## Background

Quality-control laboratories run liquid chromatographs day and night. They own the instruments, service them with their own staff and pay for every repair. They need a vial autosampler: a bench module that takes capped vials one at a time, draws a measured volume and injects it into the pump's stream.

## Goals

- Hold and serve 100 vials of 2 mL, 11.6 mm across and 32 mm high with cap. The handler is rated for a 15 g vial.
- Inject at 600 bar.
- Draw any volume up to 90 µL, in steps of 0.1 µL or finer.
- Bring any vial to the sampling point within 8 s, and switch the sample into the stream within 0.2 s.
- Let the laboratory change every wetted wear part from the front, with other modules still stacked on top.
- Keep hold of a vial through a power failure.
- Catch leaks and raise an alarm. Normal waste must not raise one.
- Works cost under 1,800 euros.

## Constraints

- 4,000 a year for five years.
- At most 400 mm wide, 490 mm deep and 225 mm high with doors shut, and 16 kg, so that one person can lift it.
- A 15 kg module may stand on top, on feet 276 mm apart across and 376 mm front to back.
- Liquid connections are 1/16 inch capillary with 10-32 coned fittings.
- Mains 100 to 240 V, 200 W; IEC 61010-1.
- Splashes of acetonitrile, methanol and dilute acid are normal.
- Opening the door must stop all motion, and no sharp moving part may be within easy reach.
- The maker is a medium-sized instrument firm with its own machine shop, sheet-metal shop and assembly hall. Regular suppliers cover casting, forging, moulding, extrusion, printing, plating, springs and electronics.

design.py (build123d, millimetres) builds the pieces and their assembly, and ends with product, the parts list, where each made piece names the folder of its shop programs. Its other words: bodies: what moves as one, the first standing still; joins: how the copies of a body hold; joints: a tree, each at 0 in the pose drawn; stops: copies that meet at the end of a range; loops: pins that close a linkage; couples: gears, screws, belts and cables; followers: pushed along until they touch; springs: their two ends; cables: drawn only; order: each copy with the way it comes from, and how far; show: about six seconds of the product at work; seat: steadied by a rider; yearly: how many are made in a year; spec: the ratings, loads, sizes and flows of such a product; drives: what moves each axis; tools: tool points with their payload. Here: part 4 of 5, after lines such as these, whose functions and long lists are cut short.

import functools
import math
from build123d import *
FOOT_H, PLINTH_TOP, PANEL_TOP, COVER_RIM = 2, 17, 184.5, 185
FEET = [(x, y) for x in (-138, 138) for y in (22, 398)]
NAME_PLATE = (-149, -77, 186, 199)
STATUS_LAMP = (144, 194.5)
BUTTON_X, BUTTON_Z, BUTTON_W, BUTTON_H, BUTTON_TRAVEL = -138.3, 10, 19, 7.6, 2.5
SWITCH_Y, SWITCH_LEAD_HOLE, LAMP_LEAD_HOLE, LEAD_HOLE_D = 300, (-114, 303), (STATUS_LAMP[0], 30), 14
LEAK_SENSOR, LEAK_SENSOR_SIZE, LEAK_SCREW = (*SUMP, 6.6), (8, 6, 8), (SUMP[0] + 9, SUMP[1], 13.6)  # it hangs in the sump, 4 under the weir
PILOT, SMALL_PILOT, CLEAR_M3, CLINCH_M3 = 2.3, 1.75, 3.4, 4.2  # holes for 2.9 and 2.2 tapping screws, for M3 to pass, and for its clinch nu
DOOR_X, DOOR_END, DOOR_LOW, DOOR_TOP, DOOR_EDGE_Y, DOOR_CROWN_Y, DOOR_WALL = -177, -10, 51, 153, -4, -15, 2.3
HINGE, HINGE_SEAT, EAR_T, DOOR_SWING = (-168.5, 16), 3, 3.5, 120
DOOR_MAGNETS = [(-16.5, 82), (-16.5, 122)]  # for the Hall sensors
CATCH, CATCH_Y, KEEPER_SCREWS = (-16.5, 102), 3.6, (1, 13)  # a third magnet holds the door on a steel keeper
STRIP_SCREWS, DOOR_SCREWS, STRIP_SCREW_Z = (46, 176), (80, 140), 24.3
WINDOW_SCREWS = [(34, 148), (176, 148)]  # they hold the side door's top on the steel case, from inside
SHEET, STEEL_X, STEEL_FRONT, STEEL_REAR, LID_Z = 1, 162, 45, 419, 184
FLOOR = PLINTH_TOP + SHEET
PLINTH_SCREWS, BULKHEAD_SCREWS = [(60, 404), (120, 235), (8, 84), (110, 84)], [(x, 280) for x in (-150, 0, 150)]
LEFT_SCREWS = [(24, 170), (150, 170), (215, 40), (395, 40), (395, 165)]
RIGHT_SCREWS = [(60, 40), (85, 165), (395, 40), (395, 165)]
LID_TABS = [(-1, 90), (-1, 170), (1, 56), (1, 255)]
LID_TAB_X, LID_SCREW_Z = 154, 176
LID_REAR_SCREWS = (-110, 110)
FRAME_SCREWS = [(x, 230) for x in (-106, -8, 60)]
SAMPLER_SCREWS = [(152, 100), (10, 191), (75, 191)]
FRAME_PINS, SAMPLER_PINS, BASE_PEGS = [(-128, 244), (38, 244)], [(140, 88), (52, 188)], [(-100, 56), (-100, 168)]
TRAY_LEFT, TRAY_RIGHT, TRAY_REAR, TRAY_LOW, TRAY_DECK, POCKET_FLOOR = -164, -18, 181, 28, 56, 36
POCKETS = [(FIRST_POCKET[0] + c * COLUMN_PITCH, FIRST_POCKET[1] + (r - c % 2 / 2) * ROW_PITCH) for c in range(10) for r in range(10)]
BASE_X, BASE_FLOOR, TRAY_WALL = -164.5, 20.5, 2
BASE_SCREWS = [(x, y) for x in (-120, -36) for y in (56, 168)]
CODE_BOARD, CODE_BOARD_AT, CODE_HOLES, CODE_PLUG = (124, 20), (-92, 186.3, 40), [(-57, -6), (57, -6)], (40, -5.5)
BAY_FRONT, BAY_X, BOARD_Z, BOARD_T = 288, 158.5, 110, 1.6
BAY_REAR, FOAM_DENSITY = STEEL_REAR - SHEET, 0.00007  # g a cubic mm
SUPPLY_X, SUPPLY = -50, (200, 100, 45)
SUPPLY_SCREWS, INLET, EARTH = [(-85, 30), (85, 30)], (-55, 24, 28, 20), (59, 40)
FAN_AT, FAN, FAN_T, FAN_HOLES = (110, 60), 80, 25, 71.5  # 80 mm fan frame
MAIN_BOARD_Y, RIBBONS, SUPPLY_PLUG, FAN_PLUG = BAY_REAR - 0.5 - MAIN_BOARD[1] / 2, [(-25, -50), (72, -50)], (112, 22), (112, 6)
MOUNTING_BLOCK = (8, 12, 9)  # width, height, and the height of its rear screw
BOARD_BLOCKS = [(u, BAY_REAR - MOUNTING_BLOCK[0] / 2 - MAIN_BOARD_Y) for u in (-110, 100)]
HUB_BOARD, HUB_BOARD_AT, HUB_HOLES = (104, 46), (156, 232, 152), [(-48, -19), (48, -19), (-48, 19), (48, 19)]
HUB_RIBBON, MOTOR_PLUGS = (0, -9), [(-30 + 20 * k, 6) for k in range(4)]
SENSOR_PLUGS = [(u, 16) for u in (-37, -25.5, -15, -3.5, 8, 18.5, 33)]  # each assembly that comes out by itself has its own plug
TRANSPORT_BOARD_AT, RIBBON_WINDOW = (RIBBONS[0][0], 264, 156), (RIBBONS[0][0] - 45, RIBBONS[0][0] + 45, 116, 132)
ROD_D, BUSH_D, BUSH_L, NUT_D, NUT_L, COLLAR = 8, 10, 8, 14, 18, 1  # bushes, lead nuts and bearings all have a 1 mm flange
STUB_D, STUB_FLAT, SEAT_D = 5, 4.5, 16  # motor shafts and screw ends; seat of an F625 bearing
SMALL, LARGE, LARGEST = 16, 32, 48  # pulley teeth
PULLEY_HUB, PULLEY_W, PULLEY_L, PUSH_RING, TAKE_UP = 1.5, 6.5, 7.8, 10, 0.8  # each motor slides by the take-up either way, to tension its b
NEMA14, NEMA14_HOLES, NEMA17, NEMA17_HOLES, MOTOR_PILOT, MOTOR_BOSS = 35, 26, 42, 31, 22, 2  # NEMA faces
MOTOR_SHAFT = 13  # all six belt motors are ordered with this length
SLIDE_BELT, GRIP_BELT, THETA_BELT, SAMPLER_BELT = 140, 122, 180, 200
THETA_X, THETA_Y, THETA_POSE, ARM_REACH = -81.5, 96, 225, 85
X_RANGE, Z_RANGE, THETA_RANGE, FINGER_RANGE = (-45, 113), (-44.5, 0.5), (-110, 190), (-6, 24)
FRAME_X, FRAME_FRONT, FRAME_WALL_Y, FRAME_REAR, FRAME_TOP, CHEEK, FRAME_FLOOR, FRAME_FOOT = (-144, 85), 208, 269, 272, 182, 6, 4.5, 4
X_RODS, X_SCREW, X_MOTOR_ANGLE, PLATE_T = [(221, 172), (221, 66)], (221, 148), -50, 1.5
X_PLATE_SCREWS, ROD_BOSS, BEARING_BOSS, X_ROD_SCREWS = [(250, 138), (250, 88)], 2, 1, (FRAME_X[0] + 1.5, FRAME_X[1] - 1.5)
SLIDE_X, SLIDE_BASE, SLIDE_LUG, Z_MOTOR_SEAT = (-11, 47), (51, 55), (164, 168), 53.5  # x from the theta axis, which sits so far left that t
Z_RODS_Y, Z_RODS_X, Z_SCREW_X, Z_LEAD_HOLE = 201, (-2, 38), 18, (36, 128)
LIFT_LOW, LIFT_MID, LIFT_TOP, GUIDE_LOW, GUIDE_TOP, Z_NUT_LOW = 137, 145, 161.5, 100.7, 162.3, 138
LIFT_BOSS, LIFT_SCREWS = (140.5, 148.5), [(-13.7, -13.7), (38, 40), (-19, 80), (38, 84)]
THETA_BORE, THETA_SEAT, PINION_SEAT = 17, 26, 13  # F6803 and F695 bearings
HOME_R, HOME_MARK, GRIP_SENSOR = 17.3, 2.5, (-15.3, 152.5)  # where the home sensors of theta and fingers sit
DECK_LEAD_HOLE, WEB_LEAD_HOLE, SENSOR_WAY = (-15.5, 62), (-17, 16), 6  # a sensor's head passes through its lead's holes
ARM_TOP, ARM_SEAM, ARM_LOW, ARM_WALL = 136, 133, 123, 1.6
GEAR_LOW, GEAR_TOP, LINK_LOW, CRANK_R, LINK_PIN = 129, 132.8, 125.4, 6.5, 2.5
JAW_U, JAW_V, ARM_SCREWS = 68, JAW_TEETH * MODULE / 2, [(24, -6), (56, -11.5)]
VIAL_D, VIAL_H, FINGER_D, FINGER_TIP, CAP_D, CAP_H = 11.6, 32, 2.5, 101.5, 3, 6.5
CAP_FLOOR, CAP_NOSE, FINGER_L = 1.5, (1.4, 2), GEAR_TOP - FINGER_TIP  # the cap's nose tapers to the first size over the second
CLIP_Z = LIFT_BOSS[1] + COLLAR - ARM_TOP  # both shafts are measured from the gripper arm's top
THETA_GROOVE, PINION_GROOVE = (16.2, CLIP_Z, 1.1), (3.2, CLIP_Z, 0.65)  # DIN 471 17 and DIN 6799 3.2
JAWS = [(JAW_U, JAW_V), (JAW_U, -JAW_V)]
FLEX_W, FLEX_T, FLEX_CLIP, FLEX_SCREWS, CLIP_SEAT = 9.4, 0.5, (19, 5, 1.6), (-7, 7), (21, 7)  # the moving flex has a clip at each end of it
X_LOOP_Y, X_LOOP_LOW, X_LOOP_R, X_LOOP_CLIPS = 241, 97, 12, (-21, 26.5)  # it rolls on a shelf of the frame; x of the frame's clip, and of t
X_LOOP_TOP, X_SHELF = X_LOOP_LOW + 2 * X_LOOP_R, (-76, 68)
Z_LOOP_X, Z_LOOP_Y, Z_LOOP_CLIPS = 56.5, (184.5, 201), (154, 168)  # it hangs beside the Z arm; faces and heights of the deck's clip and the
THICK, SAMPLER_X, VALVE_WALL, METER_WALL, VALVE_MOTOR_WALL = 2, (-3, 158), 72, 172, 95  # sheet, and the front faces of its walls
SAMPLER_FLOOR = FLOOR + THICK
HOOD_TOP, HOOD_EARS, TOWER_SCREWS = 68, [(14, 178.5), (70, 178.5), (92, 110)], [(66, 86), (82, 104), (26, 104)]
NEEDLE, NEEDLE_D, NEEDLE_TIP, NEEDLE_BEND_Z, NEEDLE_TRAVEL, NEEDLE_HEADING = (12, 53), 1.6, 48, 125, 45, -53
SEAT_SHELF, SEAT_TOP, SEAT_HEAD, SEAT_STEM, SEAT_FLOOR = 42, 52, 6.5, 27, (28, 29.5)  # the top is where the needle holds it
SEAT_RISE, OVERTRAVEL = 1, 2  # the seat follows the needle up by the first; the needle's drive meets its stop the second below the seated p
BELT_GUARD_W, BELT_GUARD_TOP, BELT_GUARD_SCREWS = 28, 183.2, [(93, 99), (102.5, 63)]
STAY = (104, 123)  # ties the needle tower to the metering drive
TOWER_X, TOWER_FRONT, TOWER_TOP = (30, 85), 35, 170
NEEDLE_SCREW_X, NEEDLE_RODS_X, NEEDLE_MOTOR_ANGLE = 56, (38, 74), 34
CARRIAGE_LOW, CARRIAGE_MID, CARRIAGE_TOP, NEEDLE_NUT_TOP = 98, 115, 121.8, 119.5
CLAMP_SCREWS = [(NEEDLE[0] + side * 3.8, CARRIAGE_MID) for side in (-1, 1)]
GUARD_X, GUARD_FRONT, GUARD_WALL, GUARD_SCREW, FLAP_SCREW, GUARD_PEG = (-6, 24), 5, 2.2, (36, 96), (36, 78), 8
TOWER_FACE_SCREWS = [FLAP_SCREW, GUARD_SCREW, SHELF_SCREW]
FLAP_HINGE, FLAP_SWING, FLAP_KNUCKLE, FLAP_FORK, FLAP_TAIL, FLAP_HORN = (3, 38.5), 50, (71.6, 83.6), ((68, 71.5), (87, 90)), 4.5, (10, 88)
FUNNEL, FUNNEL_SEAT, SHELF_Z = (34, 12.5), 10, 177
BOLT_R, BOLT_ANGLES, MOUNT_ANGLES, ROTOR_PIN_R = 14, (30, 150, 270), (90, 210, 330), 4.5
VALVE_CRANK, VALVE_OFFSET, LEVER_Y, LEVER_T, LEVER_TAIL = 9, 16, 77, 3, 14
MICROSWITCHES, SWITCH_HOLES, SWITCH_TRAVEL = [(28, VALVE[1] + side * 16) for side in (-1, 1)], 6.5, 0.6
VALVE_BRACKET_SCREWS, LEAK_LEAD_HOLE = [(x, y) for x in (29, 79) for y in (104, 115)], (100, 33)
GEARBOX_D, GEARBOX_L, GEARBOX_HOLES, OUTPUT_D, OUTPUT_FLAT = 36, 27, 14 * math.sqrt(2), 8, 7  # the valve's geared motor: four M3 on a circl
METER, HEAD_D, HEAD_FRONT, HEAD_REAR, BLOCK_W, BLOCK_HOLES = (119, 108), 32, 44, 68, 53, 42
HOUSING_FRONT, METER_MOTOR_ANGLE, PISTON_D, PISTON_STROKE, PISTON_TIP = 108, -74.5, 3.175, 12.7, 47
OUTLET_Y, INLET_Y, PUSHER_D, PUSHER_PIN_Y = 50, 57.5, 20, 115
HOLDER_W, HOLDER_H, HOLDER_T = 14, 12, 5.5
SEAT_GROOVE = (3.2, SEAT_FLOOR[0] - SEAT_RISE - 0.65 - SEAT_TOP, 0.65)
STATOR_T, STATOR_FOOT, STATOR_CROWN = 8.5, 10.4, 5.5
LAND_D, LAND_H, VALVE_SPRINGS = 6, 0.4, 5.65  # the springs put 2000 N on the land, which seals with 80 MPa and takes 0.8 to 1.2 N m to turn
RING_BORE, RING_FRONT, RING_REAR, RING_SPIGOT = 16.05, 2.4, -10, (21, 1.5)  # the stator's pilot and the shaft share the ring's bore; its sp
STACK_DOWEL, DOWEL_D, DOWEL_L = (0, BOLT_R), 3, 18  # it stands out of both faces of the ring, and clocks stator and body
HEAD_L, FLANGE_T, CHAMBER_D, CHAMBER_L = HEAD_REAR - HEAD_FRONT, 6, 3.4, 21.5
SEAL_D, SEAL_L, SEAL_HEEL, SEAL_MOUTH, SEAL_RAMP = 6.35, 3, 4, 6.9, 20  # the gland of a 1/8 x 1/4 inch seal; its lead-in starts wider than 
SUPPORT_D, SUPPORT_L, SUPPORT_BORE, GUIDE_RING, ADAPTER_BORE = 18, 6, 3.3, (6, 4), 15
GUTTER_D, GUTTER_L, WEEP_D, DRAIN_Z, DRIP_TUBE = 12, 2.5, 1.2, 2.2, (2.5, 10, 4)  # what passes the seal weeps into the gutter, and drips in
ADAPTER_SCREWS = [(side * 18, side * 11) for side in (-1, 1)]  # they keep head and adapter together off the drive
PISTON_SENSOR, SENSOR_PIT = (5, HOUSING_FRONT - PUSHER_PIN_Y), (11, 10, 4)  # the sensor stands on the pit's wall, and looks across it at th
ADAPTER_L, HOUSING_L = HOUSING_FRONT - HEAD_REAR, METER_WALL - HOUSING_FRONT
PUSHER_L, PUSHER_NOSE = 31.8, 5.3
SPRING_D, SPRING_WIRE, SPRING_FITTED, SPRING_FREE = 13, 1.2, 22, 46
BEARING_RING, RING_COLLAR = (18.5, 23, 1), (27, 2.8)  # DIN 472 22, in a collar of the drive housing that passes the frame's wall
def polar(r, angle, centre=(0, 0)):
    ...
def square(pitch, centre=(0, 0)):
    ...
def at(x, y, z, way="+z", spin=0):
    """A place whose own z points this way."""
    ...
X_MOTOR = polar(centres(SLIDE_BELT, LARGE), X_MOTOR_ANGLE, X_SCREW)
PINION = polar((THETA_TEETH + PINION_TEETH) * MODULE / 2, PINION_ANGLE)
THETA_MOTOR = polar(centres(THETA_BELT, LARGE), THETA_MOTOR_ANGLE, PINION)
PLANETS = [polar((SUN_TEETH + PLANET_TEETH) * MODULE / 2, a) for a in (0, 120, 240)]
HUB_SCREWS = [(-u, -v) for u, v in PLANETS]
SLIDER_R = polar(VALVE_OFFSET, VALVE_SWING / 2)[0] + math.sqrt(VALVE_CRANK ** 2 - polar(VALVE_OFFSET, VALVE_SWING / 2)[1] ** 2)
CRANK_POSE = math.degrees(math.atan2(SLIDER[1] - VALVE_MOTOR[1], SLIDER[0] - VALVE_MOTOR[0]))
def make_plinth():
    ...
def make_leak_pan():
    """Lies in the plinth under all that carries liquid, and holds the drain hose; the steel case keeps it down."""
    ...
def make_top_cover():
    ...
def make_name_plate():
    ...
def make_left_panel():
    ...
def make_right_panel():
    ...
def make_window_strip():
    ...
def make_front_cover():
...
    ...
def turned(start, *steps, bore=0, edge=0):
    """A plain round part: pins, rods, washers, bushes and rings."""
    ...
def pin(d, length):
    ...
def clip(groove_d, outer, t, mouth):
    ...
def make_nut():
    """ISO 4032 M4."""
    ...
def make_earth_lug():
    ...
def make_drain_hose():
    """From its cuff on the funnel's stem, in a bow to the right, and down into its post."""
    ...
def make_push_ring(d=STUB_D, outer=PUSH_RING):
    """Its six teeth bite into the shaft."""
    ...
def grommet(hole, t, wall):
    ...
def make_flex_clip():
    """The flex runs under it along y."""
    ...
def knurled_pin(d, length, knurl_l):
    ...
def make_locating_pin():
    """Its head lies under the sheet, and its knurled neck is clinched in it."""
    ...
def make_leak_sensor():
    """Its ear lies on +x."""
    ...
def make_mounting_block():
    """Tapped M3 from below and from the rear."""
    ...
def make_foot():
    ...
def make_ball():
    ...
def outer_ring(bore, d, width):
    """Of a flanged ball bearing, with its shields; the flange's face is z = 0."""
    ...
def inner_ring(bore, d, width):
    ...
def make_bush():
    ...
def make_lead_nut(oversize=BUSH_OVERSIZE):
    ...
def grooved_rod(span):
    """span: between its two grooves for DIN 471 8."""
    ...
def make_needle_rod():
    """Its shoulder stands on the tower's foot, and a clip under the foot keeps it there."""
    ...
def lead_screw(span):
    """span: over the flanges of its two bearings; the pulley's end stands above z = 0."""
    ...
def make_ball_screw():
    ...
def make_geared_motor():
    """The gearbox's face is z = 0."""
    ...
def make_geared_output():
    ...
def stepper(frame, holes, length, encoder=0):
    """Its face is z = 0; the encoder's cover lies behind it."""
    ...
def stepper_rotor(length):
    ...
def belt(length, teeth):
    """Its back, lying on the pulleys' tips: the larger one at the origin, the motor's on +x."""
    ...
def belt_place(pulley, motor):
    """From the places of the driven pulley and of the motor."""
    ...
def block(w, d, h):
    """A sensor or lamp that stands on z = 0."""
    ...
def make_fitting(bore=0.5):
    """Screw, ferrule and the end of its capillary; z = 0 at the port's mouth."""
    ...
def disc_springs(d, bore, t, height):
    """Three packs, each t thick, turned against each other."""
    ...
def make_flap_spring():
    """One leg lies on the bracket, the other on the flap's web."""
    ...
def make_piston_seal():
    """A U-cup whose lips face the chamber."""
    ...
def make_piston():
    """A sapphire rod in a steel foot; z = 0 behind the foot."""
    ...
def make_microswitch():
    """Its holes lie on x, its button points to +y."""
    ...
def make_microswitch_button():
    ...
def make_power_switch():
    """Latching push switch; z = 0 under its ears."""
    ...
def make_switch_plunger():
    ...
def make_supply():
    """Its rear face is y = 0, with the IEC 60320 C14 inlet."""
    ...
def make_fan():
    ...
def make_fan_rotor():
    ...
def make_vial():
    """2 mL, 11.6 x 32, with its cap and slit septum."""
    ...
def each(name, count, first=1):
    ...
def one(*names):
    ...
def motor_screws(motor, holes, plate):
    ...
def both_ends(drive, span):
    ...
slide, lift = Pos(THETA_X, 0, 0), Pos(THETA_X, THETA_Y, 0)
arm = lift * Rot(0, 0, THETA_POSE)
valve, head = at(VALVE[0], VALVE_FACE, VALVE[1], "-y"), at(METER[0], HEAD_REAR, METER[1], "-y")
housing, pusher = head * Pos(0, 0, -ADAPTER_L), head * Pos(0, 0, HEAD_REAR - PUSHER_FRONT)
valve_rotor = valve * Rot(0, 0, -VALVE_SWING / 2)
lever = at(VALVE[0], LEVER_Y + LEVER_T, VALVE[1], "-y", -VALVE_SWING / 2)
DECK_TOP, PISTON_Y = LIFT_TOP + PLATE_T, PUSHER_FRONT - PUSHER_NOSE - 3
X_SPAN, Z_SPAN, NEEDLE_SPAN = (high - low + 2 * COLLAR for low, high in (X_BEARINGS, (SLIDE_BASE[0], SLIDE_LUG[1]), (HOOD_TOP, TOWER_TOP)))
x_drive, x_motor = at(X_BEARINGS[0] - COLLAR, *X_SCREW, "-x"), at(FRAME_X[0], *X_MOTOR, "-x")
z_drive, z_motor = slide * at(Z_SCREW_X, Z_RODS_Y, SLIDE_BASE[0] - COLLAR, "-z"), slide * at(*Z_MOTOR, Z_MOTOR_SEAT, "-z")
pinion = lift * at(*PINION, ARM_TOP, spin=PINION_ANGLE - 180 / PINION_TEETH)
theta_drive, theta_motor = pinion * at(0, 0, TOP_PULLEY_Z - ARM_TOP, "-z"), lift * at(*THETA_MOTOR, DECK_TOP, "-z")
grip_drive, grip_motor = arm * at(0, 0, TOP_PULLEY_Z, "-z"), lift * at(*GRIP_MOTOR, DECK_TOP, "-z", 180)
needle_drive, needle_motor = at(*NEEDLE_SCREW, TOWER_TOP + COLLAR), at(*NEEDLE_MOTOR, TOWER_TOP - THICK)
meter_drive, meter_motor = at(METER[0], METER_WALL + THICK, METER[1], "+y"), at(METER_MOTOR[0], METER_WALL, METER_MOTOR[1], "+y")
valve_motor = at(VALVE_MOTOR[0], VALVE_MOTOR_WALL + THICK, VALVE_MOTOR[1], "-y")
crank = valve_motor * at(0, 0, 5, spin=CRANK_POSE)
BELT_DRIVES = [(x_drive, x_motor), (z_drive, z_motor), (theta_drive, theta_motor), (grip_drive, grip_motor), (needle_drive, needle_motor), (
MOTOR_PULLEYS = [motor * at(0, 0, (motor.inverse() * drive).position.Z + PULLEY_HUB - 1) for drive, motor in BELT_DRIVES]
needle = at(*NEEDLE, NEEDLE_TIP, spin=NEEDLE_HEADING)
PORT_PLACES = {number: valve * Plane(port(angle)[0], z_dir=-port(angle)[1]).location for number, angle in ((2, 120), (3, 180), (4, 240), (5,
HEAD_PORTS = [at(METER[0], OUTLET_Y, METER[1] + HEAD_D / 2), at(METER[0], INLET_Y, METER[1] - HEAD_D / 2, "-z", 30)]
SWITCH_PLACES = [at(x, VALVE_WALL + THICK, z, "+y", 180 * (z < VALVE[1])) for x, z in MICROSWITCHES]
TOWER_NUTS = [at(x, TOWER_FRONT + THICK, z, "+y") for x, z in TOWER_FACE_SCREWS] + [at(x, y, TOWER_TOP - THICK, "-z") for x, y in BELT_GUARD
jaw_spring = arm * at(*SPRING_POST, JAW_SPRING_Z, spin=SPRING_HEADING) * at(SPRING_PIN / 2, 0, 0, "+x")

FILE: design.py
FLEX_CLIPS = [slide * at(X_LOOP_CLIPS[1], X_LOOP_Y, X_LOOP_TOP, spin=90), *[slide * at(Z_LOOP_X, y, z, way) for y, z, way in zip(Z_LOOP_Y, Z_LOOP_CLIPS, ("+y", "-y"))], at(X_LOOP_CLIPS[0], X_LOOP_Y, X_LOOP_LOW, spin=90)]
ALL_FINGERS = FINGERS["double"] + FINGERS["single"]
hub_board, transport_board, main_board = at(*HUB_BOARD_AT, "-x", -90), at(*TRANSPORT_BOARD_AT, "-y"), at(0, MAIN_BOARD_Y, BOARD_Z)
code_board = at(CODE_BOARD_AT[0], CODE_BOARD_AT[1] + BOARD_T, CODE_BOARD_AT[2], "-y")
fan = at(FAN_AT[0], BAY_REAR, FAN_AT[1], "-y")
VIALS, HELD_VIAL = [POCKETS[k] for k in (0, 30, 40, 50, 60)], FINGER_TIP - CAP_FLOOR + CAP_H - 0.5 - VIAL_H

if __name__ == "__main__":
    tapping, small_tapping, short_tapping, sensor = tapping_screw(2.9, 9.5), tapping_screw(2.2, 6.5), tapping_screw(2.9, 6.5), block(6, 4, 2.5)
    bush, lead_nut, e_clip, circlip = make_bush(), make_lead_nut(), clip(3.2, 7, 0.6, 2.7), clip(7.6, 10.2, 0.8, 1.5)
    race, cone, motor_screw = outer_ring(5, 16, 5), inner_ring(5, 16, 5), button_screw(6)
    motor_pulley, pulley, planet, finger_cap, fitting, foot = make_motor_pulley(), make_pulley(), make_planet(), make_finger_cap(), make_fitting(), make_foot()
    microswitch, vial, finger, push_ring, flex_clip = make_microswitch(), make_vial(), make_finger(), make_push_ring(), make_flex_clip()
    long_tapping, clinch_nut, set_screw = tapping_screw(2.9, 8), turned(-0.9, (CLINCH_M3, 0), (6.3, 1.5), bore=3), turned(-8, (3, 0), edge=0.35)
    assembly = Compound(children=[
        Location() * make_plinth(),  # Plinth-1
        Location() * make_leak_pan(),  # Leak pan-1
        *[at(x, y, FOOT_H) * foot for x, y in FEET],  # Foot
        at(BUTTON_X, 0, BUTTON_Z) * make_power_button(),  # Power button-1
        at(BUTTON_X, 2.5, BUTTON_Z, "-y") * block(5, 2, 5),  # Power lamp-1
        at(BUTTON_X, SWITCH_Y, 12) * make_power_switch(),  # Power switch-1
        at(BUTTON_X, SWITCH_Y, BUTTON_Z, "+y") * make_switch_plunger(),  # Switch plunger-1
        *[at(BUTTON_X + side * 11, SWITCH_Y + 12, 13.2) * long_tapping for side in (-1, 1)],  # Switch screw
        Location() * make_steel_case(),  # Steel case-1
        *[at(x, y, PLINTH_TOP, "-z") * turned(-0.9, (5.4, 0), (7.9, 2), bore=4) for x, y in FRAME_SCREWS + SAMPLER_SCREWS],  # Clinch nut
        *[at(x, y, PLINTH_TOP) * make_locating_pin() for x, y in FRAME_PINS + SAMPLER_PINS],  # Locating pin
        *[hub_board * at(u, v, -6) * turned(0, (4.2, 6), bore=3) for u, v in HUB_HOLES],  # Standoff
        *[at(x, y, FLOOR) * tapping for x, y in PLINTH_SCREWS],  # Plinth screw
        Location() * make_left_panel(),  # Left panel-1
        Location() * make_right_panel(),  # Right panel-1
        *[at(SHEET - STEEL_X, y, z, "+x") * long_tapping for y, z in LEFT_SCREWS],  # Left screw
        *[at(STEEL_X - SHEET, y, z, "-x") * long_tapping for y, z in RIGHT_SCREWS],  # Right screw
        Location() * make_lid(),  # Lid-1
        *[at(side * LID_TAB_X, y, LID_Z + SHEET) * short_tapping for side, y in LID_TABS],  # Lid screw
        *[at(x, STEEL_REAR + SHEET, LID_SCREW_Z, "+y") * short_tapping for x in LID_REAR_SCREWS],  # Rear screw
        *[at(*hole, z) * grommet(LEAD_HOLE_D, SHEET, 1.2) for hole, z in ((SWITCH_LEAD_HOLE, PLINTH_TOP), (LAMP_LEAD_HOLE, LID_Z))],  # Case grommet
        Location() * make_top_cover(),  # Top cover-1
        at(sum(NAME_PLATE[:2]) / 2, 1, sum(NAME_PLATE[2:]) / 2, "-y") * make_name_plate(),  # Name plate-1
        at(STATUS_LAMP[0], 7, STATUS_LAMP[1], "-y") * block(10.4, 3.6, 7),  # Status lamp-1
        Location() * make_front_cover(),  # Front cover-1
        Location() * make_dark_band(),  # Dark band-1
        Location() * make_window_strip(),  # Window strip-1
        *[at(BASE_X - 2.5, y, STRIP_SCREW_Z, "-x") * tapping for y in STRIP_SCREWS],  # Strip screw
        Location() * make_side_door(),  # Side door-1
        *[at(BASE_X - 2, y, STRIP_SCREW_Z, "-x") * tapping for y in DOOR_SCREWS],  # Door screw
        *[at(SHEET - STEEL_X, y, z, "+x") * long_tapping for y, z in WINDOW_SCREWS],  # Window screw
        Location() * make_front_door(),  # Front door-1
        *[at(*HINGE, z, way) * knurled_pin(HINGE_SEAT, 8, 3.6) for z, way in ((DOOR_LOW, "+z"), (DOOR_TOP, "-z"))],  # Hinge pin
        *[at(x, y, z, "-y") * turned(0, (6, 3), edge=0.2) for (x, z), y in zip([*DOOR_MAGNETS, CATCH], (0, 0, CATCH_Y))],  # Door magnet
        at(0, GUARD_FRONT, CATCH[1], "-y") * make_door_keeper(),  # Door keeper-1
        *[at(x, GUARD_FRONT - SHEET, CATCH[1], "-y") * small_tapping for x in KEEPER_SCREWS],  # Keeper screw
        Location() * make_tray_base(),  # Tray base-1
        *[at(x, y, BASE_FLOOR) * tapping for x, y in BASE_SCREWS],  # Base screw
        code_board * make_code_board(),  # Code board-1
        *[code_board * at(u, v, 0, "-z") * small_tapping for u, v in CODE_HOLES],  # Code board screw
        Location() * make_tray(),  # Tray-1
        *[at(x, y, POCKET_FLOOR) * vial for x, y in VIALS],  # Vial

        at(SUPPLY_X, BAY_REAR, FLOOR) * make_supply(),  # Power supply-1
        *[at(SUPPLY_X + u, STEEL_REAR, FLOOR + v, "+y") * pan_screw(4, 8) for u, v in SUPPLY_SCREWS],  # Supply screw
        at(EARTH[0], STEEL_REAR, EARTH[1], "+y") * pan_screw(4, 8),  # Earth screw-1
        at(EARTH[0], BAY_REAR, EARTH[1], "-y") * make_earth_lug(),  # Earth lug-1
        at(EARTH[0], BAY_REAR - 0.8, EARTH[1], "-y") * turned(0, (8, 0.5), bore=4.3),  # Earth washer-1
        at(EARTH[0], BAY_REAR - 1.3, EARTH[1], "-y") * make_nut(),  # Earth nut-1
        fan * make_fan(),  # Fan-1
        fan * make_fan_rotor(),  # Fan rotor-1
        *[fan * at(u, v, -SHEET, "-z") * pan_screw(4, 30) for u, v in square(FAN_HOLES)],  # Fan screw
        *[fan * at(u, v, FAN_T) * make_nut() for u, v in square(FAN_HOLES)],  # Fan nut
        Location() * make_lower_foam(),  # Lower foam-1
        main_board * make_main_board(),  # Main board-1
        *[main_board * at(u, v, BOARD_T) * make_mounting_block() for u, v in BOARD_BLOCKS],  # Mounting block
        *[main_board * at(u, v, 0, "-z") * pan_screw(3, 6) for u, v in BOARD_BLOCKS],  # Block screw
        *[at(x, STEEL_REAR, BOARD_Z + BOARD_T + MOUNTING_BLOCK[2], "+y") * pan_screw(3, 6) for x, _ in BOARD_BLOCKS],  # Port screw
        Location() * make_upper_foam(),  # Upper foam-1
        Location() * make_bulkhead(),  # Bulkhead-1
        *[at(x, y, FLOOR + SHEET) * tapping for x, y in BULKHEAD_SCREWS],  # Bulkhead screw
        *[place * make_distribution_board() for place in (hub_board, transport_board)],  # Distribution board
        *[place * at(u, v, BOARD_T) * pan_screw(3, 6) for place in (hub_board, transport_board) for u, v in HUB_HOLES],  # Board screw

        *[drive * pulley for drive, _ in BELT_DRIVES[:5]],  # Pulley
        meter_drive * make_metering_pulley(),  # Metering pulley-1
        *[place * motor_pulley for place in MOTOR_PULLEYS],  # Motor pulley
        *[place * at(0, 0, PULLEY_HUB + PULLEY_W) * push_ring for place in MOTOR_PULLEYS],  # Motor ring
        *[drive * (at(0, 0, 0, "-z") if drive in (theta_drive, grip_drive) else at(0, 0, PULLEY_L)) * push_ring for drive, _ in BELT_DRIVES],  # Pulley ring

        Location() * make_transport_frame(),  # Transport frame-1
        *[at(x, y, FLOOR + FRAME_FOOT) * pan_screw(4, 8) for x, y in FRAME_SCREWS],  # Frame screw
        *[at(FRAME_X[0] - ROD_BOSS, y, z, "+x") * turned(0, (ROD_D, FRAME_X[1] - FRAME_X[0] + 2 * ROD_BOSS), edge=0.6) for y, z in X_RODS],  # X rod
        *[at(x, y - ROD_D / 2 - 8, z, "-y") * set_screw for x in X_ROD_SCREWS for y, z in X_RODS],  # Rod screw
        *[end * race for end in both_ends(x_drive, X_SPAN)],  # X bearing outer
        *[end * cone for end in both_ends(x_drive, X_SPAN)],  # X bearing inner
        x_drive * lead_screw(X_SPAN),  # X screw-1
        both_ends(x_drive, X_SPAN)[1] * e_clip,  # X clip-1
        x_motor * at(0, 0, PLATE_T, "-z", 90) * at(0, 0, 0, spin=180) * make_x_motor_plate(),  # X motor plate-1
        *[at(FRAME_X[0] + CHEEK, y, z, "+x") * button_screw(8) for y, z in X_PLATE_SCREWS],  # X plate screw
        x_motor * stepper(NEMA14, NEMA14_HOLES, 28, 8),  # X motor-1
        x_motor * stepper_rotor(28),  # X rotor-1
        *[place * motor_screw for place in motor_screws(x_motor, NEMA14_HOLES, PLATE_T)],  # X motor screw
        belt_place(x_drive, x_motor) * belt(SLIDE_BELT, LARGE),  # X belt-1
        at(-100, FRAME_WALL_Y, 53, "-y") * sensor,  # X sensor-1

        slide * make_x_slide(),  # X slide-1
        *[slide * at(x, y, z, way) * bush for x, way in ((SLIDE_X[0] - COLLAR, "-x"), (SLIDE_X[1] + COLLAR, "+x")) for y, z in X_RODS],  # X bush
        slide * at(SLIDE_X[1] + COLLAR, *X_SCREW, "+x") * lead_nut,  # X nut-1
        *[slide * at(x, Z_RODS_Y, SLIDE_BASE[0]) * grooved_rod(SLIDE_LUG[1] - SLIDE_BASE[0]) for x in Z_RODS_X],  # Z rod
        *[slide * at(x, Z_RODS_Y, z) * circlip for z in (SLIDE_BASE[0] - 0.8, SLIDE_LUG[1]) for x in Z_RODS_X],  # Rod circlip
        *[end * race for end in both_ends(z_drive, Z_SPAN)],  # Z bearing outer
        *[end * cone for end in both_ends(z_drive, Z_SPAN)],  # Z bearing inner
        z_drive * lead_screw(Z_SPAN),  # Z screw-1
        both_ends(z_drive, Z_SPAN)[1] * Rot(0, 0, 90) * e_clip,  # Z clip-1
        z_motor * stepper(NEMA14, NEMA14_HOLES, 28, 8),  # Z motor-1
        z_motor * stepper_rotor(28),  # Z rotor-1
        *[place * motor_screw for place in motor_screws(z_motor, NEMA14_HOLES, Z_MOTOR_SEAT - SLIDE_BASE[0])],  # Z motor screw
        belt_place(z_drive, z_motor) * belt(SLIDE_BELT, LARGE),  # Z belt-1
        slide * at(Z_SCREW_X + 10, Z_RODS_Y + 10.9, 128, "-y", 90) * sensor,  # Z sensor-1

        lift * make_z_arm(),  # Z arm-1
        *[slide * at(x, Z_RODS_Y, z, way) * bush for z, way in ((GUIDE_LOW - COLLAR, "-z"), (GUIDE_TOP + COLLAR, "+z")) for x in Z_RODS_X],  # Z bush
        slide * at(Z_SCREW_X, Z_RODS_Y, Z_NUT_LOW - COLLAR, "-z") * lead_nut,  # Z nut-1
        lift * at(0, 0, LIFT_TOP) * make_motor_deck(),  # Motor deck-1
        lift * at(*DECK_LEAD_HOLE, LIFT_TOP) * grommet(SENSOR_WAY + 2, PLATE_T, 1),  # Grommet-1
        *[place * flex_clip for place in FLEX_CLIPS],  # Flex clip
        *[place * at(u, 0, FLEX_CLIP[2]) * small_tapping for place in FLEX_CLIPS for u in FLEX_SCREWS],  # Flex screw
        *[lift * at(x, y, DECK_TOP) * tapping for x, y in LIFT_SCREWS],  # Deck screw
        theta_motor * stepper(NEMA14, NEMA14_HOLES, 14, 5),  # Theta motor-1
        theta_motor * stepper_rotor(14),  # Theta rotor-1
        *[place * motor_screw for place in motor_screws(theta_motor, NEMA14_HOLES, PLATE_T)],  # Theta motor screw
        belt_place(theta_drive, theta_motor) * belt(THETA_BELT, LARGE),  # Theta belt-1
        grip_motor * stepper(NEMA14, NEMA14_HOLES, 14, 5),  # Grip motor-1
        grip_motor * stepper_rotor(14),  # Grip rotor-1
        *[place * motor_screw for place in motor_screws(grip_motor, NEMA14_HOLES, PLATE_T)],  # Grip motor screw
        belt_place(grip_drive, grip_motor) * belt(GRIP_BELT, LARGE),  # Grip belt-1
        pinion * make_theta_pinion(),  # Theta pinion-1
        *[end * outer_ring(5, 13, 4) for end in both_ends(lift * at(*PINION, ARM_TOP + CLIP_Z), LIFT_BOSS[1] - LIFT_BOSS[0] + 2 * COLLAR)],  # Pinion bearing outer
        *[end * inner_ring(5, 13, 4) for end in both_ends(lift * at(*PINION, ARM_TOP + CLIP_Z), LIFT_BOSS[1] - LIFT_BOSS[0] + 2 * COLLAR)],  # Pinion bearing inner
        lift * at(*PINION, ARM_TOP + CLIP_Z, spin=-90) * e_clip,  # Pinion clip-1
        *[end * outer_ring(THETA_BORE, THETA_SEAT, 5) for end in both_ends(lift * at(0, 0, ARM_TOP + CLIP_Z), LIFT_BOSS[1] - LIFT_BOSS[0] + 2 * COLLAR)],  # Theta bearing outer
        *[end * inner_ring(THETA_BORE, THETA_SEAT, 5) for end in both_ends(lift * at(0, 0, ARM_TOP + CLIP_Z), LIFT_BOSS[1] - LIFT_BOSS[0] + 2 * COLLAR)],  # Theta bearing inner
        lift * at(0, 0, ARM_TOP + CLIP_Z) * clip(THETA_GROOVE[0], 20.8, 1, 2),  # Theta circlip-1
        lift * at(-HOME_R, 0, LIFT_MID - 1.2, "-z", 90) * sensor,  # Theta sensor-1
        lift * at(GRIP_SENSOR[0], 0, GRIP_SENSOR[1], "+x", 90) * sensor,  # Grip sensor-1

        arm * at(0, 0, ARM_TOP) * make_theta_gear(),  # Theta gear-1
        arm * make_gripper_arm(),  # Gripper arm-1
        *[arm * at(u, v, ARM_SEAM, "-z") * pan_screw(2, 6) for u, v in HUB_SCREWS],  # Hub screw
        *[arm * at(u, v, GEAR_LOW) * pin(2, 10) for u, v in PLANETS],  # Planet pin
        arm * at(0, 0, ARM_TOP) * make_sun_shaft(),  # Sun shaft-1
        *[arm * at(u, v, GEAR_LOW) * planet for u, v in PLANETS],  # Planet
        arm * at(0, 0, GEAR_LOW) * make_ring_gear(),  # Ring gear-1
        arm * at(0, CRANK_R, LINK_LOW, spin=math.degrees(math.atan2(JAW_V, JAW_U))) * make_jaw_link(),  # Jaw link-1
        *[arm * at(u, v, ARM_TOP - 11) * pin(3, 10) for u, v in JAWS],  # Jaw pin
        arm * at(*JAWS[0], GEAR_LOW) * make_double_jaw(),  # Double jaw-1
        arm * at(*JAWS[1], GEAR_LOW) * make_single_jaw(),  # Single jaw-1
        jaw_spring * make_jaw_spring(),  # Jaw spring-1
        *[arm * at(u, v, FINGER_TIP) * finger for u, v in ALL_FINGERS],  # Finger
        *[arm * at(u, v, FINGER_TIP - CAP_FLOOR) * finger_cap for u, v in ALL_FINGERS],  # Finger cap
        arm * at(ARM_REACH, 0, HELD_VIAL) * vial,  # Sample vial-1
        arm * make_gripper_cover(),  # Gripper cover-1
        *[arm * at(u, v, ARM_LOW + 2.2, "-z") * small_tapping for u, v in ARM_SCREWS],  # Gripper screw

        Location() * make_sampler_frame(),  # Sampler frame-1
        *[at(x, y, SAMPLER_FLOOR) * pan_screw(4, 6) for x, y in SAMPLER_SCREWS],  # Sampler screw
        *[at(x, y, FLOOR, "-z") * clinch_nut for x, y in sampler_nuts()],  # Sampler nut
        at(LEAK_LEAD_HOLE[0], VALVE_WALL, LEAK_LEAD_HOLE[1], "+y") * grommet(LEAD_HOLE_D, THICK, 1.2),  # Sampler grommet-1
        Location() * make_sampler_hood(),  # Sampler hood-1
        *[at(x, y, SAMPLER_FLOOR + 4) * pan_screw(3, 8) for x, y in HOOD_EARS],  # Hood screw
        Location() * make_needle_tower(),  # Needle tower-1
        *[at(x, y, HOOD_TOP + THICK) * pan_screw(3, 8) for x, y in TOWER_SCREWS],  # Tower screw
        *[place * clinch_nut for place in TOWER_NUTS],  # Tower nut
        Location() * make_belt_guard(),  # Belt guard-1
        *[at(x, y, TOWER_TOP + 2) * pan_screw(3, 6) for x, y in BELT_GUARD_SCREWS],  # Belt guard screw
        at(*STAY, METER[1] + HEAD_D / 2) * turned(0, (7, TOWER_TOP - THICK - METER[1] - HEAD_D / 2), bore=4.3),  # Stay-1
        at(*STAY, TOWER_TOP) * cap_screw(4, 55),  # Stay screw-1
        *[at(x, y, HOOD_TOP) * make_needle_rod() for x, y in NEEDLE_RODS],  # Needle rod
        *[at(x, y, HOOD_TOP, "-z", 90) * e_clip for x, y in NEEDLE_RODS],  # Rod clip
        *[at(x, y, HOOD_TOP + THICK) * turned(0, (12, CARRIAGE_LOW - COLLAR - OVERTRAVEL - HOOD_TOP - THICK), bore=ROD_D + 0.2) for x, y in NEEDLE_RODS],  # Stop sleeve
        *[end * race for end in both_ends(needle_drive, NEEDLE_SPAN)],  # Needle bearing outer
        *[end * cone for end in both_ends(needle_drive, NEEDLE_SPAN)],  # Needle bearing inner
        needle_drive * lead_screw(NEEDLE_SPAN),  # Needle screw-1
        both_ends(needle_drive, NEEDLE_SPAN)[1] * e_clip,  # Needle clip-1
        needle_motor * stepper(NEMA17, NEMA17_HOLES, 40),  # Needle motor-1
        needle_motor * stepper_rotor(40),  # Needle rotor-1
        *[place * motor_screw for place in motor_screws(needle_motor, NEMA17_HOLES, THICK)],  # Needle motor screw
        belt_place(needle_drive, needle_motor) * belt(SAMPLER_BELT, LARGE),  # Needle belt-1
        *[at(NEEDLE_SCREW_X, TOWER_FRONT + THICK, z, "+y") * sensor for z in (CARRIAGE_LOW + 6, CARRIAGE_MID + NEEDLE_TRAVEL)],  # Needle sensor
        Location() * make_needle_arm(),  # Needle arm-1
        *[at(x, y, z, way) * bush for z, way in ((CARRIAGE_LOW - COLLAR, "-z"), (CARRIAGE_TOP + COLLAR, "+z")) for x, y in NEEDLE_RODS],  # Needle bush
        at(*NEEDLE_SCREW, NEEDLE_NUT_TOP + COLLAR) * lead_nut,  # Needle nut-1
        needle * make_needle(),  # Needle-1
        at(NEEDLE[0], NEEDLE[1] - NEEDLE_D / 2, CARRIAGE_MID, "-y") * make_needle_clamp(),  # Needle clamp-1
        *[at(x, NEEDLE[1] - NEEDLE_D / 2 - PLATE_T, z, "-y") * small_tapping for x, z in CLAMP_SCREWS],  # Clamp screw
        at(*NEEDLE, CARRIAGE_MID - HOLDER_H / 2, "-z") * turned(0, (4, 3), bore=NEEDLE_D),  # Needle collar-1
        at(*NEEDLE, SEAT_SHELF) * make_seat_adapter(),  # Seat adapter-1
        at(*NEEDLE, SEAT_FLOOR[1]) * make_seat_spring(),  # Seat spring-1
        at(*NEEDLE, SEAT_TOP) * make_seat_body(),  # Seat body-1
        at(*NEEDLE, SEAT_SHELF - THICK, "-z") * make_push_ring(9.86, 19),  # Seat ring-1
        at(*NEEDLE, SEAT_TOP) * make_needle_seat(),  # Needle seat-1
        at(*NEEDLE, SEAT_TOP) * make_seat_gland(),  # Seat gland-1
        at(*NEEDLE, SEAT_TOP + SEAT_GROOVE[1] + 0.05) * e_clip,  # Seat clip-1
        Location() * make_safety_flap(),  # Safety flap-1
        Location() * make_flap_bracket(),  # Flap bracket-1
        at(*FLAP_HINGE, FLAP_FORK[0][0]) * knurled_pin(FLAP_PIN, FLAP_FORK[1][1] - FLAP_FORK[0][0], 2.2),  # Flap pin-1
        Location() * make_flap_spring(),  # Flap spring-1
        Location() * make_safety_cover(),  # Safety cover-1
        *[at(x, TOWER_FRONT - 2, z, "-y") * pan_screw(3, 6) for x, z in TOWER_FACE_SCREWS],  # Guard screw
        at(*FUNNEL, SHELF_Z + GUARD_WALL) * make_funnel(),  # Funnel-1
        at(*FUNNEL, SHELF_Z) * make_drain_hose(),  # Drain hose-1
        at(*FUNNEL, SHELF_Z - 4) * clip(10.12, 11.6, 4, 1),  # Hose clip-1
        *[at(-5.97, 10, z, "-x") * block(4, 3, 1.5) for _, z in DOOR_MAGNETS],  # Door sensor
        at(*LEAK_SENSOR) * make_leak_sensor(),  # Leak sensor-1
        at(*LEAK_SCREW[:2], LEAK_SENSOR[2] + LEAK_SENSOR_SIZE[2]) * small_tapping,  # Leak screw-1

        valve * make_valve_body(),  # Valve body-1
        *[at(x, VALVE_WALL + THICK, z, "+y") * pan_screw(3, 8) for x, z in valve_holes(MOUNT_ANGLES)],  # Valve screw
        valve * make_loading_nut(),  # Loading nut-1
        valve * at(0, 0, -20.5) * turned(0, (16, 2.45), bore=8.2),  # Thrust bearing outer-1
        valve * at(0, 0, -18) * turned(0, (16, 2.5), bore=8),  # Thrust bearing inner-1
        valve * at(0, 0, -15.5) * disc_springs(16, 8.2, 1.8, VALVE_SPRINGS),  # Disc springs-1
        valve_rotor * make_valve_shaft(),  # Valve shaft-1
        *[valve_rotor * at(u, v, -8) * pin(2, 6) for u, v in ROTOR_PINS],  # Rotor pin
        valve * at(0, 0, -6.1) * turned(0, (16.5, 2), bore=13),  # Isolation seal-1
        valve_rotor * make_rotor_seal(),  # Rotor seal-1
        valve * make_stator_ring(),  # Stator ring-1
        valve * at(*STACK_DOWEL, (RING_FRONT + RING_REAR - DOWEL_L) / 2) * pin(DOWEL_D, DOWEL_L),  # Stator dowel-1
        valve * make_stator_head(),  # Stator head-1
        *[valve * at(*polar(BOLT_R, a), STATOR_T) * cap_screw(4, 25) for a in BOLT_ANGLES],  # Stator bolt
        *[PORT_PLACES[number] * fitting for number in (2, 4, 5)],  # Valve fitting
        PORT_PLACES[3] * make_fitting(0),  # Blank plug-1
        lever * make_valve_lever(),  # Valve lever-1
        lever * at(0, 0, -0.5) * turned(0, (9, 0.5), bore=3.2),  # Lever washer-1
        lever * at(0, 0, -0.5, "-z") * pan_screw(3, 6),  # Lever screw-1
        lever * at(SLIDER_R, 0, -0.1) * make_valve_slider(),  # Valve slider-1
        crank * make_valve_crank(),  # Valve crank-1
        crank * at(VALVE_CRANK, 0, 0.5) * pin(4, 14),  # Crank pin-1
        crank * at(OUTPUT_D / 2 - OUTPUT_FLAT - 8, 0, 4, "-x") * set_screw,  # Crank set screw-1
        Location() * make_valve_bracket(),  # Valve bracket-1
        *[at(x, y, SAMPLER_FLOOR + THICK) * pan_screw(3, 6) for x, y in VALVE_BRACKET_SCREWS],  # Bracket screw
        valve_motor * make_geared_motor(),  # Valve motor-1
        valve_motor * Rot(0, 0, CRANK_POSE + 180) * make_geared_output(),  # Valve rotor-1
        *[place * motor_screw for place in motor_screws(valve_motor, GEARBOX_HOLES, THICK)],  # Valve motor screw
        *[place * microswitch for place in SWITCH_PLACES],  # Microswitch
        *[place * at(0, out, 0) * make_microswitch_button() for place, out in zip(SWITCH_PLACES, (SWITCH_TRAVEL, 0))],  # Microswitch button
        *[at(x, VALVE_WALL + THICK + 5.8, z, "+y") * pan_screw(2, 8) for x, z in switch_holes()],  # Microswitch screw

        head * make_metering_head(),  # Metering head-1
        *[place * fitting for place in HEAD_PORTS],  # Head fitting
        head * at(0, 0, SEAL_HEEL) * make_piston_seal(),  # Piston seal-1
        head * make_seal_support(),  # Seal support-1
        head * at(0, 0, -SUPPORT_L) * turned(0, (GUIDE_RING[0] - 0.05, GUIDE_RING[1]), bore=PISTON_D + 0.05),  # Guide ring-1
        head * at(0, DRIP_TUBE[2] - HEAD_D / 2, DRAIN_Z, "-y") * turned(0, DRIP_TUBE[:2], bore=2),  # Drip tube-1
        head * make_head_adapter(),  # Head adapter-1
        *[head * at(u, v, FLANGE_T) * cap_screw(4, 12) for u, v in ADAPTER_SCREWS],  # Adapter screw
        *[head * at(u, v, FLANGE_T) * cap_screw(5, 60) for u, v in block_holes()],  # Head screw
        at(METER[0], PISTON_Y, METER[1], "-y") * make_piston(),  # Piston-1
        head * at(0, 0, -SUPPORT_L - SPRING_FITTED) * make_piston_spring(),  # Piston spring-1
        housing * make_drive_housing(),  # Drive housing-1
        *[at(x, METER_WALL + THICK, z, "+y") * cap_screw(5, 12) for x, z in block_holes(METER)],  # Housing screw
        pusher * make_pusher(),  # Pusher-1
        pusher * at(0, 0, PUSHER_NOSE) * make_ball(),  # Pusher ball-1
        at(METER[0], PUSHER_PIN_Y, METER[1] + 5.5) * pin(3, 12),  # Pusher pin-1
        pusher * at(0, 0, -PUSHER_L - COLLAR, "-z") * make_lead_nut(-0.04),  # Metering nut-1
        meter_drive * make_ball_screw(),  # Metering screw-1
        *[housing * at(0, 0, z - HOUSING_L) * turned(0, (22, 7), bore=12.7, edge=0.3) for z in (0, 7)],  # Metering bearing outer
        *[housing * at(0, 0, z - HOUSING_L) * turned(0, (12.5, 7), bore=8) for z in (0, 7)],  # Metering bearing inner
        housing * at(0, 0, -HOUSING_L - BEARING_RING[2]) * clip(*BEARING_RING, 4),  # Housing circlip-1
        meter_drive * at(0, 0, -THICK) * circlip,  # Metering circlip-1
        meter_motor * stepper(NEMA17, NEMA17_HOLES, 40),  # Metering motor-1
        meter_motor * stepper_rotor(40),  # Metering rotor-1
        *[place * motor_screw for place in motor_screws(meter_motor, NEMA17_HOLES, THICK)],  # Metering motor screw
        belt_place(meter_drive, meter_motor) * belt(SAMPLER_BELT, LARGEST),  # Metering belt-1
        housing * at(PISTON_SENSOR[0], (HEAD_D - SENSOR_PIT[2]) / 2, PISTON_SENSOR[1], "-x") * sensor,  # Piston sensor-1
    ])


# ---------------------------------------------------------------- Product
WHITE, DARK, BLACK, STEEL, IVORY = "#eef0f3 plastic", "#151a26 plastic", "black plastic", "stainless steel", "#e8e2cf plastic"
COVER, ZINC_SHEET, FILLED, ACETAL = "PBT V0", "galvanised steel DX51D", "PA6-GF30", "acetal (POM)"
SHAFT = f"D shaft {STUB_D} cut to {MOTOR_SHAFT} long"
PULLEY_OF = {axis: (f"Pulley-{k}" if k < 6 else "Metering pulley-1", f"Motor pulley-{k}") for k, axis in enumerate(("X", "Z", "Theta", "Grip", "Needle", "Metering"), 1)}
RING_OF = {axis: (f"Pulley ring-{k}", f"Motor ring-{k}") for k, axis in enumerate(PULLEY_OF, 1)}
UP, DOWN, LEFT, RIGHT, FRONT, REAR = (0, 0, 1), (0, 0, -1), (-1, 0, 0), (1, 0, 0), (0, -1, 0), (0, 1, 0)


def made(material, finish, *names):
    return {name: {"folder": name.lower().replace(" ", "_"), "material": material, "finish": finish} for name in names}


def bought(kind, *names, **words):
    return {name: {"bought": kind, **words} for name in names}


def thread(d, pitch, start, end, male=False):
    return {"male": male, "d": d, "pitch": pitch, "from": list(start), "to": list(end)}


def motors(kind, holes, grams, *axes, turning=0.25):
    taps = [thread(3, 0.5, (*c, 0), (*c, -5)) for c in square(holes)]
    return {**bought(kind, *[f"{a} motor" for a in axes], finish="#3a3c40 paint", material="steel", grams=grams * (1 - turning), threads=taps),
            **bought(kind, *[f"{a} rotor" for a in axes], finish="steel", material="steel", grams=grams * turning)}


def bearings(kind, *axes):
    return bought(kind, *[f"{a} bearing {ring}" for a in axes for ring in ("outer", "inner")], finish="steel", material="steel")


def screw_set(kind, axis, nut_material, nut_finish):
    return {**bought(kind, f"{axis} screw", finish=STEEL, material="stainless steel"), **bought(kind, f"{axis} nut", finish=nut_finish, material=nut_material)}


def rings(axis, ring):
    return each(f"{axis} bearing {ring}", 2)


def motor_side(axis):
    return [*one(f"{axis} motor", f"{axis} belt"), *each(f"{axis} motor screw", 4)]


def rotor(axis):
    return [f"{axis} rotor-1", PULLEY_OF[axis][1], RING_OF[axis][1]]


def spindle(axis, clip_name="clip"):
    return [*one(f"{axis} screw", f"{axis} {clip_name}"), PULLEY_OF[axis][0], RING_OF[axis][0], *rings(axis, "inner")]


def joined(how, base, copies):
    return [[copy, base, how] for copy in copies]


def point(place, x=0, y=0, z=0):
    return [round(v, 3) for v in (place * Pos(x, y, z)).position]


def heading(place, way=UP):
    return [round(b - a, 3) for a, b in zip(point(place), point(place, *way))]


def hinge(name, on, place, **words):
    return {"name": name, "type": "hinge", "on": on, "moves": name, "at": point(place), "axis": heading(place), **words}


def slider(name, on, place, axis, travel, **words):
    return {"name": name, "type": "slide", "on": on, "moves": name, "at": point(place), "axis": axis, "range": list(travel), **words}


def stop(joint, value, a, b):
    return {"joint": joint, "at": value, "between": [a, b]}


def belt_couple(axis, driven):
    return {"follows": f"{axis.lower()} rotor", "drive": driven, "between": list(PULLEY_OF[axis][::-1]), "belt": f"{axis} belt-1"}


def screw_couple(axis, ratio):
    return {"follows": f"{axis.lower()} screw", "drive": axis.lower(), "ratio": ratio, "between": one(f"{axis} screw", f"{axis} nut"), "unit": True}


def mesh(follows, drive, ratio, a, b):
    return {"follows": follows, "drive": drive, "ratio": ratio, "between": [a, b]}


def drive(joint, axis, rated, peak, speed, **words):
    return {"joint": joint, "by": one(f"{axis} motor", f"{axis} rotor"), "rated": rated, "peak": peak, "speed": speed, "brake": False, **words}


def put(copies, way=None, travel=60, **words):
    copies = [c if c[0] == "@" or c.rpartition("-")[2].isdigit() else f"{c}-1" for c in ([copies] if isinstance(copies, str) else copies)]
    return {"put": copies, **({"from": list(way), "travel": travel} if way else {}), **words}


def group(name, *steps):
    return {"group": name, "steps": list(steps)}


def bearing_step(axis, k, way):
    return put([f"{axis} bearing outer-{k}", f"{axis} bearing inner-{k}"], way)


def pulley_steps(axis, way, k=0):
    return [put(PULLEY_OF[axis][k], way), put(RING_OF[axis][k], way)]

def motor_steps(axis, shaft, **words):
    """The motor comes from behind its plate; screws, pulley and ring from the shaft's side."""
    return [put([f"{axis} motor", f"{axis} rotor"], None if words else [-v for v in shaft], **words), put(each(f"{axis} motor screw", 4), shaft), *pulley_steps(axis, shaft, 1)]


def belt_step(axis):
    return put(f"{axis} belt", in_place="wound")


def bush_steps(axis, first, second):
    return [put(each(f"{axis} bush", 2), first), put(each(f"{axis} bush", 2, 3), second)]


def way_of(direction):
    size = math.hypot(*direction)
    return [round(v / size, 3) for v in direction]


def cable(d, finish, *stations):
    """Stations are (point, direction); a body's name among them carries those that follow."""
    body, through = "frame", []
    for station in stations:
        if isinstance(station, str):
            body = station
        else:
            through.append([body, [round(v, 2) for v in station[0]], way_of(station[1])])
    return {"d": d, "finish": finish, "through": through}


def twin(lead, apart=2, flat=(0.1, 0.2, 1)):
    """A lead and its return beside it; flat is the way that the pair's face looks."""
    beside = lambda place, way, side: [round(v, 2) for v in Vector(place) + Vector(way).cross(Vector(flat)).normalized() * side * apart / 2]
    return [{**lead, "through": [[body, beside(place, way, side), way] for body, place, way in lead["through"]]} for side in (-1, 1)]


def first_ribbon(side):
    """One edge of a 64-way ribbon. This one passes the transport frame's window."""
    along = side * RIBBON_W / 2
    x = RIBBONS[0][0] + along
    return cable(1, RIBBON_GREY, out_of(main_board, RIBBONS[0], 9, along), ((x, 296, 130), FRONT), ((x, 272, 128), FRONT), ((x, 255, 128), FRONT), ((x, 249, 134), UP), ((x, 249, 142.5), UP),
                 into(transport_board, HUB_RIBBON, 9, along))


def second_ribbon(side):
    """It drops behind the transport frame, folds to the right, turns forward along the wall, and folds up to its plug."""
    x, z, (end, way) = RIBBONS[1][0] + side * RIBBON_W / 2, 79 - side * RIBBON_W / 2, into(hub_board, HUB_RIBBON, 9, -side * RIBBON_W / 2)
    drop = [((x, 281, 124), DOWN), ((x, 281, z + 5), DOWN)] if side > 0 else [((x, 281, z + 5), DOWN)]
    forward = [((137, 274, z), FRONT), ((137, end[1] + 5, z), FRONT)] if side < 0 else []
    return cable(1, RIBBON_GREY, out_of(main_board, RIBBONS[1], 9, side * RIBBON_W / 2), ((x, 296, 131), FRONT), ((x, 288, 131), FRONT), *drop,
                 ((x + 5, 279, z), RIGHT), ((132, 279, z), RIGHT), *forward, ((139, end[1], z + 6), UP), ((139, end[1], end[2] - 6), UP), (end, way))


def into(board_place, plug, height=6, along=0):
    """A cable's end on a board's plug."""
    return point(board_place, plug[0] + along, plug[1], BOARD_T + height), heading(board_place, DOWN)


def out_of(board_place, plug, height=6, along=0):
    return into(board_place, plug, height, along)[0], heading(board_place)


def mouth(fitting_place, outward=True):
    return point(fitting_place, z=6.6), heading(fitting_place, UP if outward else DOWN)


def coil(x, y, z, r, turns, pitch):
    return [((polar(r, 90 * k - 90, (x, z))[0], y - pitch * k / 4, polar(r, 90 * k - 90, (x, z))[1]), (polar(1, 90 * k)[0], 0, polar(1, 90 * k)[1])) for k in range(4 * turns + 1)]


def reach_to(x, y):
    """The joints that bring the vial here, with the arm pointing right."""
    angle = -math.degrees(math.asin((THETA_Y - y) / ARM_REACH))
    return {"x": round(x - polar(ARM_REACH, angle)[0] - THETA_X, 2), "theta": round(360 + angle - THETA_POSE, 2)}


def rolling_flex(plug, way, *onward):
    """One of the nine tracks from the transport frame's board: down beside the ribbon, under the frame's clip, round the X loop and under the slide's clip."""
    start, y, behind = out_of(transport_board, plug, along=2 * (way % 3) - 2), X_LOOP_Y + way - 4, X_LOOP_Y + way + 13
    (x, _, z), low, top, half = start[0], X_LOOP_LOW + FLEX_T / 2, X_LOOP_TOP + FLEX_T / 2, FLEX_CLIP[1] / 2
    fixed, moving, down = X_LOOP_CLIPS[0], THETA_X + X_LOOP_CLIPS[1], X_SHELF[0] - 5
    return cable(FLEX_T, FLEX, start, ((x - 4, 252, z), LEFT), ((down + 8, 252, 158 + way), LEFT), ((down, behind, 146), DOWN), ((down, behind, low + 8.5), DOWN), ((down + 8, behind, low + 0.5), RIGHT),
                 ((fixed - 2 * half, y, low), RIGHT), ((X_BEND, y, low), RIGHT), ((X_BEND + X_LOOP_R, y, low + X_LOOP_R), UP), ((X_BEND, y, top), LEFT),
                 "x", ((moving + half, y, top), LEFT), ((moving - half, y, top), LEFT), *onward)


def on_slide(*stations):
    return [(point(slide, *place), way) for place, way in stations]


def off_the_clip(way):
    """Behind the slide's clip a track turns up, short of the X motor."""
    return on_slide(((X_LOOP_CLIPS[1] - 5.5, X_LOOP_Y + way - 4, X_LOOP_TOP + 3.5), UP))


def hanging_flex(way):
    """It lies bonded over the slide's top, and then hangs in the Z loop from the slide's clip to the deck's."""
    across, half, r = way - 5.5, FLEX_CLIP[1] / 2, (Z_LOOP_Y[1] - Z_LOOP_Y[0] - FLEX_T) / 2
    over, x, front, rear = SLIDE_X[1] - 5 + across, Z_LOOP_X + across, Z_LOOP_Y[0] + FLEX_T / 2, Z_LOOP_Y[1] - FLEX_T / 2
    (y, z), round_boss = X_RODS[0], 8.4
    return (*off_the_clip(way), *on_slide(((over, y + 11, X_SCREW[1] + 6), UP), ((over, y + round_boss, z), UP), ((over, y, z + round_boss), FRONT), ((over, FRAME_FRONT - 1, z + round_boss), FRONT),
                                          ((x, rear, Z_LOOP_BAR[3]), DOWN), ((x, rear, Z_LOOP_CLIPS[1] - half), DOWN)),
            "z", *on_slide(((x, rear, Z_BEND), DOWN), ((x, rear - r, Z_BEND - r), FRONT), ((x, front, Z_BEND), UP), ((x, front, DECK_TOP - 3), UP), ((x, front - 3.5, DECK_TOP + 0.5), FRONT)))


def on_deck(*stations):
    return [(point(lift, *place), way) for place, way in stations]


def sensor_lead(plug, way, *stations, pitch=2):
    """From a sensor of the sampling unit to its way on the distribution board."""
    return cable(1, "#c98a2b plastic", *stations, into(hub_board, SENSOR_PLUGS[plug], along=pitch * (way - 1)))


LEAD, RIBBON_GREY, FLEX = "black rubber", "#9a9da3 plastic", "#c98a2b plastic"
BESIDE_NEEDLE, ON_SEAT = (-11, 65), SEAT_TOP + SEAT_RISE - HELD_VIAL
RIBBON_W, PAIR = 80, 3.2
X_BEND = THETA_X + X_LOOP_CLIPS[1] + FLEX_CLIP[1] / 2 + 1.5 + X_RANGE[1] / 2
Z_BEND = Z_LOOP_CLIPS[0] - FLEX_CLIP[1] / 2 - 2 + Z_RANGE[0] / 2
CABLES = [
    cable(4, LEAD, ((SUPPLY_X + SUPPLY[0] / 2, 379.5, 40), RIGHT), ((110, 379.5, 40), RIGHT), ((140, 379.5, 70), UP), ((140, 379.5, 123), UP), ((126, 379.5, 137), LEFT), into(main_board, SUPPLY_PLUG, 11)),
    *twin(cable(1.2, LEAD, ((132, BAY_REAR - FAN_T, 97), FRONT), ((140, 366, 112), UP), ((126, 363.5, 132), LEFT), into(main_board, FAN_PLUG)), flat=(0.2, 1, 0.4)),
    cable(2, "green and yellow plastic", ((SUPPLY_X + SUPPLY[0] / 2, 400, 56), RIGHT), ((EARTH[0], 408, 63), (0.3, 1, 0)), ((EARTH[0], BAY_REAR - 1.6, EARTH[1] + 12), DOWN)),
    *twin(cable(1.2, LEAD, ((BUTTON_X + 7, SWITCH_Y + 3, 9), RIGHT), ((*SWITCH_LEAD_HOLE, 19), UP), ((SWITCH_LEAD_HOLE[0] + 4, BAY_REAR - SUPPLY[1], 34), REAR)), PAIR, (-0.7, -0.7, 1)),
    *twin(cable(1, LEAD, "power", ((BUTTON_X, 2.5, BUTTON_Z), REAR), ((BUTTON_X, 6.5, 5.4), (0, 1, -0.3)), "frame", ((-128, 30, 6), REAR), ((-128, 280, 6), REAR),
          ((SWITCH_LEAD_HOLE[0] - 2, SWITCH_LEAD_HOLE[1] - 2.6, 17), UP), ((SWITCH_LEAD_HOLE[0] - 6, BAY_REAR - SUPPLY[1], 42), REAR)), 1.4, (0, -0.5, 1)),
    # Transport
    first_ribbon(-1), first_ribbon(1),
    cable(3, LEAD, out_of(transport_board, MOTOR_PLUGS[0]), ((-66, 246, 162), LEFT), ((-96, X_MOTOR[0], 158), LEFT), ((FRAME_X[0] + 32, X_MOTOR[0], X_MOTOR[1] + NEMA14 / 2 - 1), DOWN)),
    cable(1, FLEX, ((-100, FRAME_WALL_Y - 1.3, 55), UP), ((-100, FRAME_WALL_Y - 1.3, 95), UP), ((-80, 250, 172), (1, 0, 0.5)), into(transport_board, SENSOR_PLUGS[1])),
    *twin(cable(1, FLEX, (point(code_board, *CODE_PLUG, -6), REAR), ((-30, 236, 31), (1, 1, 0)), ((40, 250, 31), RIGHT), *[((X_SHELF[1] + 5, FRAME_WALL_Y - 2.4, z), UP) for z in (56, 105)],
                ((22, 248, 172), (-1, 0, 0.4)), into(transport_board, SENSOR_PLUGS[6])), 2, (0, -0.4, 1)),
    *[rolling_flex(MOTOR_PLUGS[1], k, *on_slide(((18 - k, 233, X_LOOP_TOP), (-1, -1, -0.3)), ((14.5 - k, 228.5, 112), DOWN), ((14.5 - k, 228.5, 93), DOWN), ((14.5 - k, 231, Z_MOTOR_SEAT + 28), DOWN))) for k in (0, 1)],
    rolling_flex(SENSOR_PLUGS[0], 2, *off_the_clip(2), *on_slide(((24, 234, Z_LEAD_HOLE[1]), (1, -1.5, 0)), *[((Z_LEAD_HOLE[0], y, Z_LEAD_HOLE[1]), FRONT) for y in (218, 213)], ((Z_SCREW_X + 12, 210.6, Z_LEAD_HOLE[1]), LEFT))),
    *[rolling_flex(MOTOR_PLUGS[2], k, *hanging_flex(k), *on_deck(((THETA_MOTOR[0] + NEMA14 / 2, 80 - 2 * k, 171), LEFT))) for k in (3, 4)],
